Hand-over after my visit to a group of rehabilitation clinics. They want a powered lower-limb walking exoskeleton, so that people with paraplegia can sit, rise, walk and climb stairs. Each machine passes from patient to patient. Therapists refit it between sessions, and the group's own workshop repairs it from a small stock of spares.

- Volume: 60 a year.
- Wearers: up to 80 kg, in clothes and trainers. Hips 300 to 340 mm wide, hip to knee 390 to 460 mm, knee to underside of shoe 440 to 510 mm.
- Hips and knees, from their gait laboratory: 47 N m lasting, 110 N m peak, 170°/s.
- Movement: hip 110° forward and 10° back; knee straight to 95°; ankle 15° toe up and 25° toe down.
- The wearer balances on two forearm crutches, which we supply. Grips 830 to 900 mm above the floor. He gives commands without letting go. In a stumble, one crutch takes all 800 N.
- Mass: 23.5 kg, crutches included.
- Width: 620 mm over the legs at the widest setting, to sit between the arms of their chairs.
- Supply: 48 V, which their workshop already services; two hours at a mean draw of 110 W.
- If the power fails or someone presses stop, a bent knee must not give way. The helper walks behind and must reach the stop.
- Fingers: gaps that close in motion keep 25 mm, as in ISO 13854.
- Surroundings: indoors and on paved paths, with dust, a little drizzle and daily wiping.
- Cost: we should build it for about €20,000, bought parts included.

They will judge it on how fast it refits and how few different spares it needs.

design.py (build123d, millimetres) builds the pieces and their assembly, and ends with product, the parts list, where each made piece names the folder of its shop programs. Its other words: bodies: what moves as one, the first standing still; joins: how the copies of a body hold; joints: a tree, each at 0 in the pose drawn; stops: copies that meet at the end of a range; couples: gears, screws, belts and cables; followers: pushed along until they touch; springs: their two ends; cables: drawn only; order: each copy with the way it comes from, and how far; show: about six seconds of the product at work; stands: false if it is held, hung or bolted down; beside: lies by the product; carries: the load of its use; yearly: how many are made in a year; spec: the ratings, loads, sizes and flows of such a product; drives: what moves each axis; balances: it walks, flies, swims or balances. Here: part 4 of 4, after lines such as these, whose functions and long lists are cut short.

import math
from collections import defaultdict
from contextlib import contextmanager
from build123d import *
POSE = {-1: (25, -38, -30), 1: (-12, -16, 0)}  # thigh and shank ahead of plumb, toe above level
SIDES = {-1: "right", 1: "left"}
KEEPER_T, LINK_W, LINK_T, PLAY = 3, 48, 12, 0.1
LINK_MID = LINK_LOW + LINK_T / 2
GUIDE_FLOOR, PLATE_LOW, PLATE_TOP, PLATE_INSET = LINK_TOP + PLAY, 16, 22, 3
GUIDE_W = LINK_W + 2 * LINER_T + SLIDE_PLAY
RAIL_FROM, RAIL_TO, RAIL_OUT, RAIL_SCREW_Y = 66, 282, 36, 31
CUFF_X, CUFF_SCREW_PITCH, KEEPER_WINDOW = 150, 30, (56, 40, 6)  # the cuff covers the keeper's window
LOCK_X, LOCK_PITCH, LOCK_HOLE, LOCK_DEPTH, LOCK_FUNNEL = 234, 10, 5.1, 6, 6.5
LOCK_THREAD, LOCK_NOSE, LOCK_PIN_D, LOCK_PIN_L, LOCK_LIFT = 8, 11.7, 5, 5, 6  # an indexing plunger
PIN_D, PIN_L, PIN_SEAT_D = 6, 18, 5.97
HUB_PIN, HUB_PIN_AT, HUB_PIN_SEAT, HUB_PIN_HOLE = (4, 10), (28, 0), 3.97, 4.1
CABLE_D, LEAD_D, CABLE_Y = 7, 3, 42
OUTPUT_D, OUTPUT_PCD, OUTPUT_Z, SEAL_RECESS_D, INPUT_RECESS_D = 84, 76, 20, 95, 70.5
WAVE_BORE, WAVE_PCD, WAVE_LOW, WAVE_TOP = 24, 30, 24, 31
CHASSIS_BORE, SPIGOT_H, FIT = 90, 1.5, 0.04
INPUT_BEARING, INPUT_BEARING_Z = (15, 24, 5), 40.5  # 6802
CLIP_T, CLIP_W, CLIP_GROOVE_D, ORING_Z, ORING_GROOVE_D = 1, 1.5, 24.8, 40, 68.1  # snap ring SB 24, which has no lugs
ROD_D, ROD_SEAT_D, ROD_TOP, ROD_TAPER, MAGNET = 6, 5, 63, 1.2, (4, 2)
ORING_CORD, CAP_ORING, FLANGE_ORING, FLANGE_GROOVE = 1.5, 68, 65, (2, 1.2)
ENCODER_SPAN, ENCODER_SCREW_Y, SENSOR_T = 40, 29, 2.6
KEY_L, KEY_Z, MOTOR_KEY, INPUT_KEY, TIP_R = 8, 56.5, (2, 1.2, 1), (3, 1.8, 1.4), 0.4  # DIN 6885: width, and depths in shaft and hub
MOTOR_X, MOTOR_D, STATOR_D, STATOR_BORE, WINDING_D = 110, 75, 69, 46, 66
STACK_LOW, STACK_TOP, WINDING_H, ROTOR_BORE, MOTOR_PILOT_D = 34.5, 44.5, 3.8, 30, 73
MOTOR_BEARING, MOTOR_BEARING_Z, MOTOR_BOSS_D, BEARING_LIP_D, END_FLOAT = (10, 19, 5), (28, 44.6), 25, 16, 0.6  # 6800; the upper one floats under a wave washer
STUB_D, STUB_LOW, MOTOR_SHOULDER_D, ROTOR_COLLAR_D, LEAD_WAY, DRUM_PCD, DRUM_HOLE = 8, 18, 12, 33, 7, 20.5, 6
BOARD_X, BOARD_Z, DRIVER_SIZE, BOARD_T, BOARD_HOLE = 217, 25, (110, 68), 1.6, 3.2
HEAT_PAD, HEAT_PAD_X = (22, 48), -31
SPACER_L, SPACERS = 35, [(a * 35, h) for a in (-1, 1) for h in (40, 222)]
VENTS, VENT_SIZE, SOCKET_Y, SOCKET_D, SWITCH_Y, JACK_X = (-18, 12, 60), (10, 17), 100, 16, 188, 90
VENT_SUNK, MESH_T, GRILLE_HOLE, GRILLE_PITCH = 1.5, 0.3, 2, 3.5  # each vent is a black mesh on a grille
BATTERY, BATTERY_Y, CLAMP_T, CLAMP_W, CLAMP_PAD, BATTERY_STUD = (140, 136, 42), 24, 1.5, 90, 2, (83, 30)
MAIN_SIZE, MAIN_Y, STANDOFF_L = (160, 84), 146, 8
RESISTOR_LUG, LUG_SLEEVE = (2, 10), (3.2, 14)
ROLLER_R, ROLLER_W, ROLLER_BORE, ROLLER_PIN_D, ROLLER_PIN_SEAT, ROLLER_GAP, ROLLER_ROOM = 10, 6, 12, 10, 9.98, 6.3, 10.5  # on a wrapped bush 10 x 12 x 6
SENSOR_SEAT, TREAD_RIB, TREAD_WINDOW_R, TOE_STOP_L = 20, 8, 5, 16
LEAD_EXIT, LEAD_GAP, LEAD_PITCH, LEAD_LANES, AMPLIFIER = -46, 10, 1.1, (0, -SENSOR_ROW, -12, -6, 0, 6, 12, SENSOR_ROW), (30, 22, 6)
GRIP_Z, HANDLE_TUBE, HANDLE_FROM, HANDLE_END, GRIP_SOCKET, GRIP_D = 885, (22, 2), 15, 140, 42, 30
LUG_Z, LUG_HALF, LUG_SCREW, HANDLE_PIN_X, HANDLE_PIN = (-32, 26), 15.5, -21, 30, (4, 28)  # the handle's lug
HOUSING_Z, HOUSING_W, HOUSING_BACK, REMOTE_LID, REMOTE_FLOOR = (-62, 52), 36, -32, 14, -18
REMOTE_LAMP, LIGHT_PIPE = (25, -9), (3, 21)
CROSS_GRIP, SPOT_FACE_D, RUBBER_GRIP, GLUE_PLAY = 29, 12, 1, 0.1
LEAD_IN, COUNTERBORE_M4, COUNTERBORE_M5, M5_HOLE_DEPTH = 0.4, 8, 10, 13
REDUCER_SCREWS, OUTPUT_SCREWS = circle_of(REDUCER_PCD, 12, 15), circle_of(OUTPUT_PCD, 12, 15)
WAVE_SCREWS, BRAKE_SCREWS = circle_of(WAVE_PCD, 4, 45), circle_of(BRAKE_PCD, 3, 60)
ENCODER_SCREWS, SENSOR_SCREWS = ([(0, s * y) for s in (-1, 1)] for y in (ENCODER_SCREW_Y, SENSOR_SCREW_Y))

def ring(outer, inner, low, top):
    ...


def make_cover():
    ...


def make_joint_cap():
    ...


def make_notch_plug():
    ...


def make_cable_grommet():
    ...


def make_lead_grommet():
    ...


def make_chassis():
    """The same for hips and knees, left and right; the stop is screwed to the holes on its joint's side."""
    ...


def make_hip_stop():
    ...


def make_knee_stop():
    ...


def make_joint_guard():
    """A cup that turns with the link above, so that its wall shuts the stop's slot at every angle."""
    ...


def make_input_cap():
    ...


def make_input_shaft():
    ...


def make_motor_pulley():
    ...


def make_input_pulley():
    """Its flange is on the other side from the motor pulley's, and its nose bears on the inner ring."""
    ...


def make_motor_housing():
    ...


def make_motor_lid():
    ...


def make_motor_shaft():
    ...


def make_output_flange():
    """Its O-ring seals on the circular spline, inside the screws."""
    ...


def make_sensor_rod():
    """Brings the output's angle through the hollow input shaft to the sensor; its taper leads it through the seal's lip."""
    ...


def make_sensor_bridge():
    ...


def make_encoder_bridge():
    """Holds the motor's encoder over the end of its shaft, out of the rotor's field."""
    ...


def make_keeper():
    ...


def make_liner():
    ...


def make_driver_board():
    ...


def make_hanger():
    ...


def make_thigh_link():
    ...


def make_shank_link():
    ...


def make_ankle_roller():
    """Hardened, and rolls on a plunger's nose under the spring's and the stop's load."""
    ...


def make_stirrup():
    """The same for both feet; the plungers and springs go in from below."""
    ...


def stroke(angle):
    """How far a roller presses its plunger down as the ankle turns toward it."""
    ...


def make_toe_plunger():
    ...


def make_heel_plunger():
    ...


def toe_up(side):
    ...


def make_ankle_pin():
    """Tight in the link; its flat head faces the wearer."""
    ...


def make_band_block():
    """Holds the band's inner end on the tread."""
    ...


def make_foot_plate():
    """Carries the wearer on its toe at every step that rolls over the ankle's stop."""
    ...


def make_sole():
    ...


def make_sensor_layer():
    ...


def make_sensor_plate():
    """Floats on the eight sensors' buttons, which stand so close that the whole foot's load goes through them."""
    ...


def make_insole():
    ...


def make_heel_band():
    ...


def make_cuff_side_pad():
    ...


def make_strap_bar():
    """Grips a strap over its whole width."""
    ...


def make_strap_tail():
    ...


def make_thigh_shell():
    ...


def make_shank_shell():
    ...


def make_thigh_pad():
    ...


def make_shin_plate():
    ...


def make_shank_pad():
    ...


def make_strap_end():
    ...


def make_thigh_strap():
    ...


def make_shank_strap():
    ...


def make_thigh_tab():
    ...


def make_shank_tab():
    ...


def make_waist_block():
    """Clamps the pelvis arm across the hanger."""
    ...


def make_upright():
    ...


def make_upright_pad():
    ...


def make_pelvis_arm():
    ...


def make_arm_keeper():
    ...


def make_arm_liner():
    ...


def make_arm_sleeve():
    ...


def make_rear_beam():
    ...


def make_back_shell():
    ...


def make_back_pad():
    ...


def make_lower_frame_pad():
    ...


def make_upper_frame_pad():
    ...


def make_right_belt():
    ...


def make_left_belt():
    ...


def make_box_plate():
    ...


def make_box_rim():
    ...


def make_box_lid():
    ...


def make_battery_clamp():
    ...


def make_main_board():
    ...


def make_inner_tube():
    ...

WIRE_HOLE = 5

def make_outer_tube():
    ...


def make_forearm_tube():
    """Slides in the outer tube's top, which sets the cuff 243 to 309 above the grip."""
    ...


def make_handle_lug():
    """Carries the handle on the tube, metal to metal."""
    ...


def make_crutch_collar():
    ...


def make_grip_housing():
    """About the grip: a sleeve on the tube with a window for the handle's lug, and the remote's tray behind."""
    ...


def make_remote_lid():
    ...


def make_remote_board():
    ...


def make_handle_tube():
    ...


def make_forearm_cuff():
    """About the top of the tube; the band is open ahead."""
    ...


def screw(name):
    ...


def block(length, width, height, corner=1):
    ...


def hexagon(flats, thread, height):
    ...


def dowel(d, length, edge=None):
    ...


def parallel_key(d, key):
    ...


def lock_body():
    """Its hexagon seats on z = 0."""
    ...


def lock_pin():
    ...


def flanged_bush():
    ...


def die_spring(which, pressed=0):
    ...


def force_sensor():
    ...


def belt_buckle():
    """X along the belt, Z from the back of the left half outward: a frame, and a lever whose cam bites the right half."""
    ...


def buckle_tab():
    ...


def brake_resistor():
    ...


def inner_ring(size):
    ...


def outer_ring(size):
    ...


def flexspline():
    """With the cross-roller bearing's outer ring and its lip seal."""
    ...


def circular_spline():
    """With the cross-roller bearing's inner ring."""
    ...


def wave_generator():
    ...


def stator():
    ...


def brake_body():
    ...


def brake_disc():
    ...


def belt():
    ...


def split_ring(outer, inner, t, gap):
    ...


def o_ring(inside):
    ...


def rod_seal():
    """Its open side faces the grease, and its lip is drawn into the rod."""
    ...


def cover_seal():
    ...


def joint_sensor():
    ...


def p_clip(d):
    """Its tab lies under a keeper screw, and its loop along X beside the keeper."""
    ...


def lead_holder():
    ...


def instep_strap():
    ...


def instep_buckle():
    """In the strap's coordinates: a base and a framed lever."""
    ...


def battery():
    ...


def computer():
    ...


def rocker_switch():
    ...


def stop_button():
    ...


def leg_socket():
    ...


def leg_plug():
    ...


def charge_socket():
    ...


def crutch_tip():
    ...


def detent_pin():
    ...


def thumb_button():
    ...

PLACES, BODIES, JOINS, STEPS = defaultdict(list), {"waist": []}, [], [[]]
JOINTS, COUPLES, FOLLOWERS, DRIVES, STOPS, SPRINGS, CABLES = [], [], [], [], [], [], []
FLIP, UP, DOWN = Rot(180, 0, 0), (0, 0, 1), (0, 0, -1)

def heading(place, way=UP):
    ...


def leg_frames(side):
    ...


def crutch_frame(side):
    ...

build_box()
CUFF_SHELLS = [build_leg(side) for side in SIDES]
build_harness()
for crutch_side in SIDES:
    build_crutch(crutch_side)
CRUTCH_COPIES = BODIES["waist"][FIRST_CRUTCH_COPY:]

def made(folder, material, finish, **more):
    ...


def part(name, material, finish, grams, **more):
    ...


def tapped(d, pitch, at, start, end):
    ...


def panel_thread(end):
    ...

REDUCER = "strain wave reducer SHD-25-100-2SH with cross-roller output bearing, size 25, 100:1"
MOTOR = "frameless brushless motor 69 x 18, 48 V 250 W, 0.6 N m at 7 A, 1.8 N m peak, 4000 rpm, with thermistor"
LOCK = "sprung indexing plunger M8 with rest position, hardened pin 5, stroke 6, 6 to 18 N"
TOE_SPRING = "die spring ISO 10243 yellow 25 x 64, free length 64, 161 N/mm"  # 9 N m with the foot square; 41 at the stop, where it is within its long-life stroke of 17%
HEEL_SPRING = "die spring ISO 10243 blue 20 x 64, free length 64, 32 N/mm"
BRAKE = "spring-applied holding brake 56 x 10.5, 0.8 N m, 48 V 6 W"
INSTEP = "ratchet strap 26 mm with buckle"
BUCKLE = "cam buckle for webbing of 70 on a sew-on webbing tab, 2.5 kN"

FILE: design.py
SCREWS = {
    "Reducer screw, thread lock": "ISO4762 M4x30",
    "Output screw, thread lock": "ISO4762 M4x16",
    "Stop screw, thread lock": "ISO7380 M4x18",
    "Guard screw, thread lock": "ISO7380 M4x10",
    "Wave generator screw, thread lock": "ISO10642 M3x8",
    "Motor screw, thread lock": "ISO4762 M4x20",
    "Motor lid screw, thread lock": "ISO4762 M3x10",
    "Brake screw, thread lock": "ISO4762 M3x10",
    "Motor pulley set screw, thread lock": "ISO4026 M3x8",
    "Input pulley set screw, thread lock": "ISO4026 M3x8",
    "Sensor screw, thread lock": "ISO7045 M2x4",
    "Sensor bridge screw, thread lock": "ISO7380 M3x5",
    "Encoder screw, thread lock": "ISO10642 M2x4",
    "Encoder bridge screw, thread lock": "ISO7045 M2.5x4",
    "Board screw, thread lock": "ISO7380 M3x6",
    "Cover screw": "ISO10642 M3x12",
    "Keeper screw, thread lock": "ISO7380 M4x10",
    "Cuff screw, thread lock": "ISO10642 M4x20",
    "Strap screw, thread lock": "ISO7380 M4x10",
    "Belt screw, thread lock": "ISO7380 M4x12",
    "Tread screw, thread lock": "ISO7380 M6x20",
    "Toe stop screw, thread lock": f"ISO4026 M8x{TOE_STOP_L}",
    "Stirrup screw, thread lock": "ISO7380 M5x30",
    "Band screw, thread lock": "ISO7380 M5x14",
    "Block foot screw, thread lock": "ISO7380 M5x20",
    "Instep screw, thread lock": "ISO7380 M5x6",
    "Block screw, thread lock": "ISO7380 M5x25",
    "Clamp screw": "ISO7380 M8x30",
    "Resistor screw, thread lock": "ISO7380 M3x5",
    "Beam screw, thread lock": "ISO7380 M5x12",
    "Computer screw": "ISO7045 M2.5x6",
    "Box screw": "ISO7380 M4x10",
    "Lid screw": "ISO7380 M4x12",
    "Shell screw": "ISO7380 M4x10",
    "Crutch screw": "ISO7380 M4x35",
    "Remote board screw": "TAPPING 2.2x6.5",
    "Remote lid screw": "TAPPING 2.9x9.5",
}
PIECES = {
    "Drive cover": made("cover", "PC-ABS V0", "#b01c22 paint"),
    "Joint cap": made("joint_cap", "PA12", "white paint"),
    "Drive chassis": made("chassis", "aluminium 7075-T6", "aluminium",
                          threads=[{"male": False, "d": LOCK_THREAD, "pitch": 1.25, "from": [LOCK_X, s * RAIL_OUT, LINK_MID], "to": [LOCK_X, s * GUIDE_W / 2, LINK_MID]} for s in (-1, 1)]),
    "Hip stop": made("hip_stop", "aluminium 7075-T6", "aluminium"),
    "Knee stop": made("knee_stop", "aluminium 7075-T6", "aluminium"),
    "Joint guard": made("joint_guard", "PA12", "black paint"),
    "Notch plug": made("notch_plug", "rubber EPDM", "black rubber"),
    "Cable grommet": made("cable_grommet", "rubber EPDM", "black rubber"),
    "Lead grommet": made("lead_grommet", "rubber EPDM", "black rubber"),
    "Input cap": made("input_cap", "aluminium 6061-T6", "aluminium"),
    "Input shaft": made("input_shaft", "stainless steel 303", "stainless steel"),
    "Input pulley": made("input_pulley", "aluminium 7075-T6", "aluminium"),
    "Motor pulley": made("motor_pulley", "aluminium 7075-T6", "aluminium"),
    "Motor housing": made("motor_housing", "aluminium 6061-T6", "black anodised aluminium"),
    "Motor lid": made("motor_lid", "aluminium 6061-T6", "black anodised aluminium"),
    "Motor shaft": made("motor_shaft", "stainless steel 303", "stainless steel"),
    "Output flange": made("output_flange", "aluminium 7075-T6", "aluminium"),
    "Sensor rod": made("sensor_rod", "stainless steel 303", "stainless steel"),
    "Sensor bridge": made("sensor_bridge", "aluminium 5052-H32", "aluminium"),
    "Encoder bridge": made("encoder_bridge", "aluminium 5052-H32", "aluminium"),
    "Keeper plate": made("keeper", "aluminium 6061-T6", "aluminium"),
    "Slide liner": made("liner", "acetal (POM)", "white plastic"),
    "Joint driver board": made("driver_board", "FR4", "green plastic"),
    "Hip hanger": made("hanger", "aluminium 7075-T6", "aluminium"),
    "Thigh link": made("thigh_link", "aluminium 7075-T6", "aluminium"),
    "Shank link": made("shank_link", "aluminium 7075-T6", "aluminium"),
    "Stirrup": made("stirrup", "aluminium 7075-T6", "aluminium"),
    "Toe plunger": made("toe_plunger", "alloy steel 42CrMo4", "blackened steel"),
    "Heel plunger": made("heel_plunger", "alloy steel 42CrMo4", "blackened steel"),
    "Ankle roller": made("ankle_roller", "bearing steel 100Cr6", "blackened steel"),
    "Band block": made("band_block", "aluminium 6061-T6", "aluminium"),
    "Ankle pin": made("ankle_pin", "stainless steel 303", "stainless steel"),
    "Foot plate": made("foot_plate", "aluminium 7075-T6", "black anodised aluminium"),
    "Sole": made("sole", "rubber NR", "black rubber"),
    "Sensor layer": made("sensor_layer", "foam", "black foam"),
    "Sensor plate": made("sensor_plate", "aluminium 7075-T6", "black anodised aluminium"),
    "Insole": made("insole", "rubber EPDM", "black rubber"),
    "Heel band": made("heel_band", "aluminium 6061-T6", "aluminium"),
    "Thigh cuff shell": made("thigh_shell", "aluminium 6061-T6", "aluminium"),
    "Thigh cuff pad": made("thigh_pad", "foam", "black foam"),
    "Thigh strap": made("thigh_strap", "fabric", "black fabric"),
    "Thigh strap tab": made("thigh_tab", "fabric", "black fabric"),
    "Shank cuff shell": made("shank_shell", "aluminium 6061-T6", "black anodised aluminium"),
    "Shin plate": made("shin_plate", "ABS", "black plastic"),
    "Shank cuff pad": made("shank_pad", "foam", "black foam"),
    "Shank strap": made("shank_strap", "fabric", "black fabric"),
    "Shank strap tab": made("shank_tab", "fabric", "black fabric"),
    "Cuff side pad": made("side_pad", "foam", "black foam"),
    "Strap bar": made("strap_bar", "aluminium 6061-T6", "black anodised aluminium"),
    "Strap tail": made("strap_tail", "fabric", "black fabric"),
    "Strap end": made("strap_end", "fabric", "black fabric"),
    "Waist block": made("waist_block", "aluminium 6061-T6", "aluminium"),
    "Belt upright": made("upright", "aluminium 6061-T6", "aluminium"),
    "Upright pad": made("upright_pad", "foam", "black foam"),
    "Pelvis arm": made("pelvis_arm", "aluminium 6061-T6", "aluminium"),
    "Arm sleeve": made("arm_sleeve", "foam", "#34343c foam"),
    "Arm keeper": made("arm_keeper", "aluminium 6061-T6", "black anodised aluminium"),
    "Arm liner": made("arm_liner", "acetal (POM)", "black plastic"),
    "Rear beam": made("rear_beam", "aluminium 6061-T6", "black anodised aluminium"),
    "Lower frame pad": made("lower_frame_pad", "foam", "black foam"),
    "Upper frame pad": made("upper_frame_pad", "foam", "black foam"),
    "Back shell": made("back_shell", "ABS", "black plastic"),
    "Back pad": made("back_pad", "foam", "black foam"),
    "Right waist belt": made("right_belt", "fabric", "black fabric"),
    "Left waist belt": made("left_belt", "fabric", "black fabric"),
    "Box plate": made("box_plate", "aluminium 6061-T6", "aluminium"),
    "Box rim": made("box_rim", "PA12", "#d8d8d8 paint"),
    "Box lid": made("box_lid", "PA12", "#505254 paint"),
    "Battery clamp": made("battery_clamp", "aluminium 5052-H32", "aluminium"),
    "Main board": made("main_board", "FR4", "green plastic"),
    "Crutch inner tube": made("inner_tube", "aluminium 6061-T6", "aluminium"),
    "Crutch outer tube": made("outer_tube", "aluminium 7075-T6", "aluminium"),
    "Forearm tube": made("forearm_tube", "aluminium 6061-T6", "aluminium"),
    "Crutch collar": made("crutch_collar", "ABS", "grey plastic"),
    "Grip housing": made("grip_housing", "PA12", "white paint"),
    "Handle lug": made("handle_lug", "aluminium 6061-T6", "aluminium"),
    "Remote lid": made("remote_lid", "PA12", "black paint"),
    "Remote board": made("remote_board", "FR4", "green plastic"),
    "Handle tube": made("handle_tube", "aluminium 6061-T6", "aluminium"),
    "Forearm cuff": made("forearm_cuff", "PA12", "grey paint"),
    "Dowel pin": {"bought": "ISO2338 6x18"},
    "Hub pin": {"bought": "ISO2338 4x10"},
    "Handle pin": {"bought": "ISO2338 4x28"},
    "Motor pulley key": part("parallel key DIN 6885 A 2 x 2 x 8", "steel C45", "steel", 0.2),
    "Input pulley key": part("parallel key DIN 6885 A 3 x 3 x 8", "steel C45", "steel", 0.5),
    "Length lock body, thread lock": part(LOCK, "stainless steel 303", "stainless steel", 7, threads=[{"male": True, "d": LOCK_THREAD, "pitch": 1.25, "from": [0, 0, 0], "to": [0, 0, -LOCK_NOSE]}]),
    "Length lock pin": part(LOCK, "stainless steel 420", "black plastic", 6),
    "Reducer flexspline": part(REDUCER, "steel", "steel", 520),
    "Reducer circular spline": part(REDUCER, "steel", "steel", 280, threads=tapped(4, 0.7, OUTPUT_SCREWS, OUTPUT_Z, OUTPUT_Z + 8)),
    "Reducer wave generator": part(REDUCER, "steel", "steel", 110, threads=tapped(3, 0.5, WAVE_SCREWS, WAVE_TOP, WAVE_LOW)),
    "Input bearing inner ring": {"bought": "BEARING 6802"},
    "Input bearing outer ring": {"bought": "BEARING 6802"},
    "Motor bearing inner ring": {"bought": "BEARING 6800"},
    "Motor bearing outer ring": {"bought": "BEARING 6800"},
    "Motor wave washer": part("wave spring washer 18.8 x 15 x 0.2 for a bearing of 19, free height 1.5, 20 N at 0.6", "spring steel", "blackened steel", 0.2, flexible=True),
    "Bearing circlip": part("internal snap ring SB 24 x 1, without lugs", "spring steel", "blackened steel", 1, flexible=True),
    "Cap O-ring": {"bought": "ORING 68x1.5"},
    "Flange O-ring": {"bought": "ORING 65x1.5"},
    "Rod seal": part("rotary shaft seal 6 x 12 x 4, NBR", "rubber NBR", "black rubber", 0.7),
    "Cover seal": part("self-adhesive closed-cell foam tape 4 x 0.7, cut to 840", "foam", "black foam", 0.7),
    "Motor stator": part(MOTOR, "electrical steel M270-35A", "copper", 185),
    "Motor rotor": part(MOTOR, "steel", "nickel", 65),
    "Motor encoder": part("absolute on-axis magnetic encoder module, 14 bit, SPI, 3.3 V 15 mA", "FR4", "green plastic", 2, threads=tapped(2, 0.4, SENSOR_SCREWS, SENSOR_T, 0)),
    "Knee brake": part(BRAKE, "steel", "blackened steel", 140),
    "Knee brake disc": part(BRAKE, "steel", "steel", 15),
    "Toothed belt": part("toothed belt HTD 335-5M-9, 5 mm pitch", "rubber CR", "black rubber", 11),
    "Sensor magnet": part("disc magnet 4 x 2 for on-axis encoders, diametrally magnetised", "NdFeB", "nickel", 0.2),
    "Joint sensor": part("absolute magnetic joint encoder module, 14 bit, SPI, 3.3 V", "FR4", "green plastic", 2, threads=tapped(2, 0.4, SENSOR_SCREWS, SENSOR_T, 0)),
    "Thermal pad": part("silicone thermal pad, 3 W/mK", "silicone", "blue rubber", 9),
    "Cover insert": {"bought": "INSERT M3x6"},
    "Rim insert": {"bought": "INSERT M4x8"},
    "Cable clip": part("P-clip for 7 mm cable, M4", "stainless steel 304", "black rubber", 3),
    "Lead clip": part("P-clip for 3 mm cable, M4", "stainless steel 304", "black rubber", 2),
    "Lead holder": part("self-adhesive clip 10 x 10 for a lead of 2 mm", "PA6", "white plastic", 0.5),
    "Ankle bush": part("flanged wrapped bush 12 x 14 x 7, steel-backed with a PTFE lining", "steel", "steel", 3),
    "Roller bush": part("wrapped bush 10 x 12 x 6, steel-backed with a PTFE lining", "steel", "steel", 1.5),
    "Roller pin": part("hardened and ground dowel pin 10 m6 x 12", "bearing steel 100Cr6", "steel", 7),
    "Ankle pin clip": {"bought": "DIN6799 10"},
    "Right toe spring": part(TOE_SPRING, "spring steel", "yellow paint", 108),
    "Left toe spring": part(TOE_SPRING, "spring steel", "yellow paint", 108),
    "Heel spring": part(HEEL_SPRING, "spring steel", "blue paint", 47),
    "Sole force sensor": part("button force sensor 18 x 3, 1000 N", "stainless steel 304", "stainless steel", 5),
    "Sole amplifier": part("potted eight-channel load cell amplifier with CAN, 9 to 60 V", "ABS", "grey plastic", 8),
    "Instep strap": part(INSTEP, "PA6", "white plastic", 18),
    "Instep buckle": part(INSTEP, "aluminium 6061-T6", "aluminium", 22),
    "Belt buckle": part(BUCKLE, "aluminium A380", "black paint", 42),
    "Buckle tab": part(BUCKLE, "fabric", "black fabric", 6),
    "Board standoff": {"bought": "STANDOFF M3x8"},
    "Computer standoff": {"bought": "STANDOFF M2.5x8"},
    "Plate stud": {"bought": "STUD M4x12"},
    "Shell spacer": part("hexagon spacer M4 x 35, tapped through", "aluminium 6061-T6", "aluminium", 4, threads=tapped(4, 0.7, [(0, 0)], 0, SPACER_L)),
    "Battery pack": part("lithium-ion battery pack 13S2P, 48 V 6 Ah, 30 A, with protection board and thermistor", "ABS", "blue plastic", 1350),
    "Battery pad": part("self-adhesive foam pad", "foam", "black foam", 3),
    "Brake resistor": part("aluminium-clad resistor 22 ohm 25 W", "aluminium 6063-T6", "#c8a040 paint", 14),
    "Lug sleeve": part("adhesive-lined heat-shrink sleeve 4.8 / 1.6, cut to 14", "TPE", "black rubber", 0.1),
    "Vent mesh": part("self-adhesive water-repellent polyester vent mesh 9.6 x 16.6", "PET", "black plastic", 0.1),
    "Computer": part("single-board computer Raspberry Pi, 5 V 6 W", "FR4", "green plastic", 45),
    "Main switch": {"bought": "SWITCH rocker"},
    "Stop button": part("emergency stop button 16 mm, latching, two contacts 3 A", "PC", "red plastic", 20, threads=panel_thread(-12)),
    "Leg socket": part("keyed panel socket 16 mm, 8 pins, 10 A each", "brass C360", "nickel", 14, threads=[*panel_thread(-9), {"male": True, "d": 15, "pitch": 1, "from": [0, 0, 2], "to": [0, 0, 8]}]),
    "Leg plug": part("keyed locking cable plug 16 mm, 8 pins, 10 A each", "PA6", "black plastic", 18, threads=tapped(15, 1, [(0, 0)], 3, 8)),
    "Panel nut": part("panel nut M16 x 1", "brass C360", "nickel", 3, threads=tapped(SOCKET_D, 1, [(0, 0)], 0, 3)),
    "Charge socket": {"bought": "JACK 5.5x2.1"},
    "Charge socket nut": {"bought": "ISO4035 M8x1"},
    "Speaker": part("loudspeaker 28 mm, 8 ohm 1 W", "ABS", "black plastic", 8),
    "Crutch tip": part("crutch ferrule for a tube of 22", "rubber NR", "#8a8d90 plastic", 55),
    "Height pin": part("detent pin 6 x 25 with sprung ball", "stainless steel 304", "stainless steel", 8),
    "Hand grip": part("rubber grip for a tube of 22", "rubber EPDM", "grey rubber", 38),
    "Thumb button": part("push button for a bore of 18, momentary, 50 mA", "ABS", "black plastic", 7),
    "Wire bush": part("insulating sleeve 4.8 x 3, cut to 33", "PA6", "white plastic", 0.4),
    "Light pipe": part("round light pipe 3 x 21", "PC", "clear", 0.2),
    "Lock nut": {"bought": "ISO10511 M4"},
    **{name: {"bought": size} for name, size in SCREWS.items()},
}


def stance(right, left, seconds):
    move = {}
    for (side, word), angles in zip(SIDES.items(), (right, left)):
        thigh, shank, toe = (now - drawn for now, drawn in zip(angles, POSE[side]))
        move |= {word + " hip": thigh, word + " knee": thigh - shank, word + " ankle": toe - shank}
    return {"move": move, "seconds": seconds}


GAIT = [POSE[-1], (34, -10, -10), (22, 18, 18), (15, 8, 0), (3, -3, 0), POSE[1], (-14, -22, -3), (-17, -26, -12), (-6, -46, -44), (12, -54, -54)]
STAIR = (68, -22, -8)
SHOW = [*[stance(GAIT[k % 10], GAIT[(k + 5) % 10], 0.42) for k in range(1, 11)], stance(STAIR, POSE[1], 1), stance(POSE[-1], POSE[1], 0.9)]


# A wearer of 80 kg catches a stumble on one crutch, and is lifted by the cuffs with the drives' peak torque as he rises
WEARER, CUFF_LOAD = 800, round(DRIVES[0]["peak"] * 1000 / CUFF_X)
LOADS = [*[{"joint": drive["joint"], "newton_metres": drive["rated"]} for drive in DRIVES],
         *[{"on": shell, "newtons": CUFF_LOAD, "way": heading(leg_frames(side)[k], (0, side * way, 0))} for side, shells in zip(SIDES, CUFF_SHELLS) for shell, k, way in zip(shells, (1, 2), (1, -1))],
         *[{"on": f"Handle tube-{k}", "newtons": WEARER, "way": heading(crutch_frame(side), DOWN)} for k, side in enumerate(SIDES, 1)]]


def copies(name, piece=None):
    piece = piece or screw(SCREWS[name])
    return [place * piece for place in PLACES[name]]


if __name__ == "__main__":
    assembly = Compound(children=[
        *copies("Drive cover", make_cover()),  # Drive cover
        *copies("Joint cap", make_joint_cap()),  # Joint cap
        *copies("Drive chassis", make_chassis()),  # Drive chassis
        *copies("Hip stop", make_hip_stop()),  # Hip stop
        *copies("Knee stop", make_knee_stop()),  # Knee stop
        *copies("Joint guard", make_joint_guard()),  # Joint guard
        *copies("Notch plug", make_notch_plug()),  # Notch plug
        *copies("Cable grommet", make_cable_grommet()),  # Cable grommet
        *copies("Lead grommet", make_lead_grommet()),  # Lead grommet
        *copies("Input cap", make_input_cap()),  # Input cap
        *copies("Input shaft", make_input_shaft()),  # Input shaft
        *copies("Input pulley", make_input_pulley()),  # Input pulley
        *copies("Motor pulley", make_motor_pulley()),  # Motor pulley
        *copies("Motor housing", make_motor_housing()),  # Motor housing
        *copies("Motor lid", make_motor_lid()),  # Motor lid
        *copies("Motor shaft", make_motor_shaft()),  # Motor shaft
        *copies("Output flange", make_output_flange()),  # Output flange
        *copies("Sensor rod", make_sensor_rod()),  # Sensor rod
        *copies("Sensor bridge", make_sensor_bridge()),  # Sensor bridge
        *copies("Encoder bridge", make_encoder_bridge()),  # Encoder bridge
        *copies("Keeper plate", make_keeper()),  # Keeper plate
        *copies("Slide liner", make_liner()),  # Slide liner
        *copies("Joint driver board", make_driver_board()),  # Joint driver board
        *copies("Hip hanger", make_hanger()),  # Hip hanger
        *copies("Thigh link", make_thigh_link()),  # Thigh link
        *copies("Shank link", make_shank_link()),  # Shank link
        *copies("Stirrup", make_stirrup()),  # Stirrup
        *copies("Toe plunger", make_toe_plunger()),  # Toe plunger
        *copies("Heel plunger", make_heel_plunger()),  # Heel plunger
        *copies("Ankle roller", make_ankle_roller()),  # Ankle roller
        *copies("Band block", make_band_block()),  # Band block
        *copies("Ankle pin", make_ankle_pin()),  # Ankle pin
        *copies("Foot plate", make_foot_plate()),  # Foot plate
        *copies("Sole", make_sole()),  # Sole
        *copies("Sensor layer", make_sensor_layer()),  # Sensor layer
        *copies("Sensor plate", make_sensor_plate()),  # Sensor plate
        *copies("Insole", make_insole()),  # Insole
        *copies("Heel band", make_heel_band()),  # Heel band
        *copies("Thigh cuff shell", make_thigh_shell()),  # Thigh cuff shell
        *copies("Thigh cuff pad", make_thigh_pad()),  # Thigh cuff pad
        *copies("Thigh strap", make_thigh_strap()),  # Thigh strap
        *copies("Thigh strap tab", make_thigh_tab()),  # Thigh strap tab
        *copies("Shank cuff shell", make_shank_shell()),  # Shank cuff shell
        *copies("Shin plate", make_shin_plate()),  # Shin plate
        *copies("Shank cuff pad", make_shank_pad()),  # Shank cuff pad
        *copies("Shank strap", make_shank_strap()),  # Shank strap
        *copies("Shank strap tab", make_shank_tab()),  # Shank strap tab
        *copies("Cuff side pad", make_cuff_side_pad()),  # Cuff side pad
        *copies("Strap bar", make_strap_bar()),  # Strap bar
        *copies("Strap tail", make_strap_tail()),  # Strap tail
        *copies("Strap end", make_strap_end()),  # Strap end
        *copies("Waist block", make_waist_block()),  # Waist block
        *copies("Belt upright", make_upright()),  # Belt upright
        *copies("Upright pad", make_upright_pad()),  # Upright pad
        *copies("Pelvis arm", make_pelvis_arm()),  # Pelvis arm
        *copies("Arm sleeve", make_arm_sleeve()),  # Arm sleeve
        *copies("Arm keeper", make_arm_keeper()),  # Arm keeper
        *copies("Arm liner", make_arm_liner()),  # Arm liner
        *copies("Rear beam", make_rear_beam()),  # Rear beam
        *copies("Lower frame pad", make_lower_frame_pad()),  # Lower frame pad
        *copies("Upper frame pad", make_upper_frame_pad()),  # Upper frame pad
        *copies("Back shell", make_back_shell()),  # Back shell
        *copies("Back pad", make_back_pad()),  # Back pad
        *copies("Right waist belt", make_right_belt()),  # Right waist belt
        *copies("Left waist belt", make_left_belt()),  # Left waist belt
        *copies("Box plate", make_box_plate()),  # Box plate
        *copies("Box rim", make_box_rim()),  # Box rim
        *copies("Box lid", make_box_lid()),  # Box lid
        *copies("Battery clamp", make_battery_clamp()),  # Battery clamp
        *copies("Main board", make_main_board()),  # Main board
        *copies("Crutch inner tube", make_inner_tube()),  # Crutch inner tube
        *copies("Crutch outer tube", make_outer_tube()),  # Crutch outer tube
        *copies("Forearm tube", make_forearm_tube()),  # Forearm tube
        *copies("Crutch collar", make_crutch_collar()),  # Crutch collar
        *copies("Grip housing", make_grip_housing()),  # Grip housing
        *copies("Handle lug", make_handle_lug()),  # Handle lug
        *copies("Remote lid", make_remote_lid()),  # Remote lid

        *copies("Remote board", make_remote_board()),  # Remote board
        *copies("Handle tube", make_handle_tube()),  # Handle tube
        *copies("Forearm cuff", make_forearm_cuff()),  # Forearm cuff
        *copies("Dowel pin", dowel(PIN_D, PIN_L)),  # Dowel pin
        *copies("Hub pin", dowel(*HUB_PIN)),  # Hub pin
        *copies("Handle pin", dowel(*HANDLE_PIN)),  # Handle pin
        *copies("Motor pulley key", parallel_key(STUB_D, MOTOR_KEY)),  # Motor pulley key
        *copies("Input pulley key", parallel_key(INPUT_BEARING[0], INPUT_KEY)),  # Input pulley key
        *copies("Length lock body, thread lock", lock_body()),  # Length lock body, thread lock
        *copies("Length lock pin", lock_pin()),  # Length lock pin
        *copies("Reducer flexspline", flexspline()),  # Reducer flexspline
        *copies("Reducer circular spline", circular_spline()),  # Reducer circular spline
        *copies("Reducer wave generator", wave_generator()),  # Reducer wave generator
        *copies("Input bearing inner ring", inner_ring(INPUT_BEARING)),  # Input bearing inner ring
        *copies("Input bearing outer ring", outer_ring(INPUT_BEARING)),  # Input bearing outer ring
        *copies("Motor bearing inner ring", inner_ring(MOTOR_BEARING)),  # Motor bearing inner ring
        *copies("Motor bearing outer ring", outer_ring(MOTOR_BEARING)),  # Motor bearing outer ring
        *copies("Motor wave washer", ring(MOTOR_BEARING[1] - 0.2, 15, -0.1, END_FLOAT + 0.1)),  # Motor wave washer
        *copies("Bearing circlip", split_ring(CLIP_GROOVE_D - 0.1, CLIP_GROOVE_D - 0.1 - 2 * CLIP_W, CLIP_T, 5)),  # Bearing circlip
        *copies("Cap O-ring", o_ring(CAP_ORING)),  # Cap O-ring
        *copies("Flange O-ring", o_ring(FLANGE_ORING)),  # Flange O-ring
        *copies("Rod seal", rod_seal()),  # Rod seal
        *copies("Cover seal", cover_seal()),  # Cover seal
        *copies("Motor stator", stator()),  # Motor stator
        *copies("Motor rotor", ring(STATOR_BORE - 1, ROTOR_BORE, STACK_LOW, STACK_TOP)),  # Motor rotor
        *copies("Motor encoder", joint_sensor()),  # Motor encoder
        *copies("Knee brake", brake_body()),  # Knee brake
        *copies("Knee brake disc", brake_disc()),  # Knee brake disc
        *copies("Toothed belt", belt()),  # Toothed belt
        *copies("Sensor magnet", ring(MAGNET[0], 0, 0, MAGNET[1])),  # Sensor magnet
        *copies("Joint sensor", joint_sensor()),  # Joint sensor
        *copies("Thermal pad", block(*HEAT_PAD, BOARD_Z - PLATE_TOP + 0.3)),  # Thermal pad
        *copies("Cover insert", ring(4, 3, -6, 0)),  # Cover insert
        *copies("Rim insert", ring(5, 4, -8, 0)),  # Rim insert
        *copies("Cable clip", p_clip(CABLE_D)),  # Cable clip
        *copies("Lead clip", p_clip(LEAD_D)),  # Lead clip
        *copies("Lead holder", lead_holder()),  # Lead holder
        *copies("Ankle bush", flanged_bush()),  # Ankle bush
        *copies("Roller bush", ring(ROLLER_BORE, ROLLER_PIN_D + FIT, 0, ROLLER_W)),  # Roller bush
        *copies("Roller pin", dowel(ROLLER_PIN_D, LINK_T, LEAD_IN)),  # Roller pin
        *copies("Ankle pin clip", split_ring(20, 10, 1.2, 8.3)),  # Ankle pin clip
        *copies("Right toe spring", die_spring("toe", stroke(toe_up(-1)))),  # Right toe spring
        *copies("Left toe spring", die_spring("toe", stroke(toe_up(1)))),  # Left toe spring
        *copies("Heel spring", die_spring("heel")),  # Heel spring
        *copies("Sole force sensor", force_sensor()),  # Sole force sensor
        *copies("Sole amplifier", block(*AMPLIFIER, 2)),  # Sole amplifier
        *copies("Instep strap", instep_strap()),  # Instep strap
        *copies("Instep buckle", instep_buckle()),  # Instep buckle
        *copies("Belt buckle", belt_buckle()),  # Belt buckle
        *copies("Buckle tab", buckle_tab()),  # Buckle tab
        *copies("Board standoff", ring(4.2, 3, 0, STANDOFF_L)),  # Board standoff
        *copies("Computer standoff", ring(4.2, 2.5, 0, STANDOFF_L)),  # Computer standoff
        *copies("Plate stud", ring(4, 0, 0, 12)),  # Plate stud
        *copies("Shell spacer", hexagon(8, 4, SPACER_L)),  # Shell spacer
        *copies("Battery pack", battery()),  # Battery pack
        *copies("Battery pad", block(BATTERY[0] - 20, CLAMP_W - 10, CLAMP_PAD + 0.8)),  # Battery pad
        *copies("Brake resistor", brake_resistor()),  # Brake resistor
        *copies("Lug sleeve", ring(LUG_SLEEVE[0], RESISTOR_LUG[0] + FIT, 0, LUG_SLEEVE[1])),  # Lug sleeve
        *copies("Vent mesh", block(VENT_SIZE[0] - 0.4, VENT_SIZE[1] - 0.4, MESH_T, 2)),  # Vent mesh
        *copies("Computer", computer()),  # Computer
        *copies("Main switch", rocker_switch()),  # Main switch
        *copies("Stop button", stop_button()),  # Stop button
        *copies("Leg socket", leg_socket()),  # Leg socket
        *copies("Leg plug", leg_plug()),  # Leg plug
        *copies("Panel nut", hexagon(19, SOCKET_D, 3)),  # Panel nut
        *copies("Charge socket", charge_socket()),  # Charge socket
        *copies("Charge socket nut", hexagon(13, 8, 4)),  # Charge socket nut
        *copies("Speaker", ring(28, 0, 0, 6)),  # Speaker
        *copies("Crutch tip", crutch_tip()),  # Crutch tip
        *copies("Height pin", detent_pin()),  # Height pin
        *copies("Hand grip", ring(GRIP_D, HANDLE_TUBE[0] - RUBBER_GRIP, GRIP_SOCKET, HANDLE_END)),  # Hand grip
        *copies("Thumb button", thumb_button()),  # Thumb button
        *copies("Wire bush", ring(WIRE_HOLE - 0.2, 3, REMOTE_FLOOR, HANDLE_FROM)),  # Wire bush
        *copies("Light pipe", ring(LIGHT_PIPE[0], 0, -LIGHT_PIPE[1], 0)),  # Light pipe
        *copies("Lock nut", hexagon(7, 4, 5)),  # Lock nut
        *copies("Reducer screw, thread lock"),  # Reducer screw, thread lock
        *copies("Output screw, thread lock"),  # Output screw, thread lock
        *copies("Stop screw, thread lock"),  # Stop screw, thread lock
        *copies("Guard screw, thread lock"),  # Guard screw, thread lock
        *copies("Wave generator screw, thread lock"),  # Wave generator screw, thread lock
        *copies("Motor screw, thread lock"),  # Motor screw, thread lock
        *copies("Motor lid screw, thread lock"),  # Motor lid screw, thread lock
        *copies("Brake screw, thread lock"),  # Brake screw, thread lock
        *copies("Motor pulley set screw, thread lock"),  # Motor pulley set screw, thread lock
        *copies("Input pulley set screw, thread lock"),  # Input pulley set screw, thread lock
        *copies("Sensor screw, thread lock"),  # Sensor screw, thread lock
        *copies("Sensor bridge screw, thread lock"),  # Sensor bridge screw, thread lock
        *copies("Encoder screw, thread lock"),  # Encoder screw, thread lock
        *copies("Encoder bridge screw, thread lock"),  # Encoder bridge screw, thread lock
        *copies("Board screw, thread lock"),  # Board screw, thread lock
        *copies("Cover screw"),  # Cover screw
        *copies("Keeper screw, thread lock"),  # Keeper screw, thread lock
        *copies("Cuff screw, thread lock"),  # Cuff screw, thread lock
        *copies("Strap screw, thread lock"),  # Strap screw, thread lock
        *copies("Belt screw, thread lock"),  # Belt screw, thread lock
        *copies("Tread screw, thread lock"),  # Tread screw, thread lock
        *copies("Toe stop screw, thread lock"),  # Toe stop screw, thread lock
        *copies("Stirrup screw, thread lock"),  # Stirrup screw, thread lock
        *copies("Band screw, thread lock"),  # Band screw, thread lock
        *copies("Block foot screw, thread lock"),  # Block foot screw, thread lock
        *copies("Instep screw, thread lock"),  # Instep screw, thread lock
        *copies("Block screw, thread lock"),  # Block screw, thread lock
        *copies("Clamp screw"),  # Clamp screw
        *copies("Resistor screw, thread lock"),  # Resistor screw, thread lock
        *copies("Beam screw, thread lock"),  # Beam screw, thread lock
        *copies("Computer screw"),  # Computer screw
        *copies("Box screw"),  # Box screw
        *copies("Lid screw"),  # Lid screw
        *copies("Shell screw"),  # Shell screw
        *copies("Crutch screw"),  # Crutch screw
        *copies("Remote board screw"),  # Remote board screw
        *copies("Remote lid screw"),  # Remote lid screw
    ])

product = {
    "name": "Powered lower-limb walking exoskeleton",
    "yearly": 60,
    "pieces": PIECES,
    "bodies": BODIES,
    "joins": JOINS,
    # The pelvis slides once its four clamp screws are slackened. The waist block's five depths and the crutches' lengths are set by moving a pin or screw to another hole, and are no joints
    "joints": JOINTS,
    "stops": STOPS,
    "couples": COUPLES,
    "followers": FOLLOWERS,
    "springs": SPRINGS,
    "drives": DRIVES,
    # Rails
    #   48 V, 30 A: battery pack, by its lead and an XT60 to the main board's fuse; charged at 2 A through the charge socket, a 3 A fuse and a diode, which also runs the logic and brakes on a flat pack
    #   48 V for the bridges, 10.5 A a leg at rated load: main board's DC relay, a 15 A fuse for each leg, leg socket, hip cable, hip driver, knee cable, knee driver
    #     each pole has two cores of 1 mm2 and two pins all the way, which bear 18 A; RUN, its return and CAN are four cores of 0.25 mm2
    #     the drivers hold each leg to 15 A, so that peak torque is given up to 100 degrees a second; above 56 V the chopper puts what the drives return into the brake resistor, through a slow fuse of 1 A
    #   48 V switched, 2 A: main switch; it feeds the 5 V converter and both contacts of the stop button
    #   RUN, 48 V 0.5 A: the stop button's second contact and the controller's switch; it feeds the precharge, through a switch of its own, and by one core each driver's logic, gate drivers and brake
    #   5 V, 3 A: converter on the main board, for the computer; 3.3 V, 0.4 A from it for controller, radio, inertial sensor and speaker
    #   12 V, 0.2 A and 3.3 V, 0.1 A: converter and regulator on each driver, from RUN, for its gate drivers, controller and encoders; they outlast RUN by 50 ms or more, and short the motor until the brake holds
    #   3 V: a coin cell in each remote
    # Loads and inputs
    #   four motors, 7 A lasting and 21 A peak: their module's bridge, by three orange leads and a keyed plug
    #   two knee brakes, 0.13 A: RUN and their driver's brake switch, by the red lead; they set some 25 ms after RUN drops, whatever the motors feed back; on the hips' boards that plug stays empty
    #   four motor encoders with the thermistors, and four joint sensors, all absolute: their driver's plugs of eight and six pins, by the grey leads
    #   sixteen sole sensors: their foot's amplifier, which takes RUN through a fuse of 0.25 A, and CAN, from the knee driver by the thin lead down the shank
    #   stop button: yellow leads; either contact alone drops the relay, RUN and the precharge, without the controller, which watches both; thumb buttons: red leads to the remotes, then by radio
    "cables": CABLES,
    "order": STEPS[0],  # the toothed belts are endless and laid over their pulleys, and each is tensioned as its motor screws are tightened
    "balances": True,  # it walks, but it is the wearer who balances it with the crutches
    "stands": False,
    "beside": CRUTCH_COPIES,
    "show": SHOW,
    "carries": [{"on": ["Insole-2"], "newtons": WEARER}],
    "spec": {"grams": 23500, "volts": 48, "watts": 110, "run_hours": 2, "loads": LOADS},
}
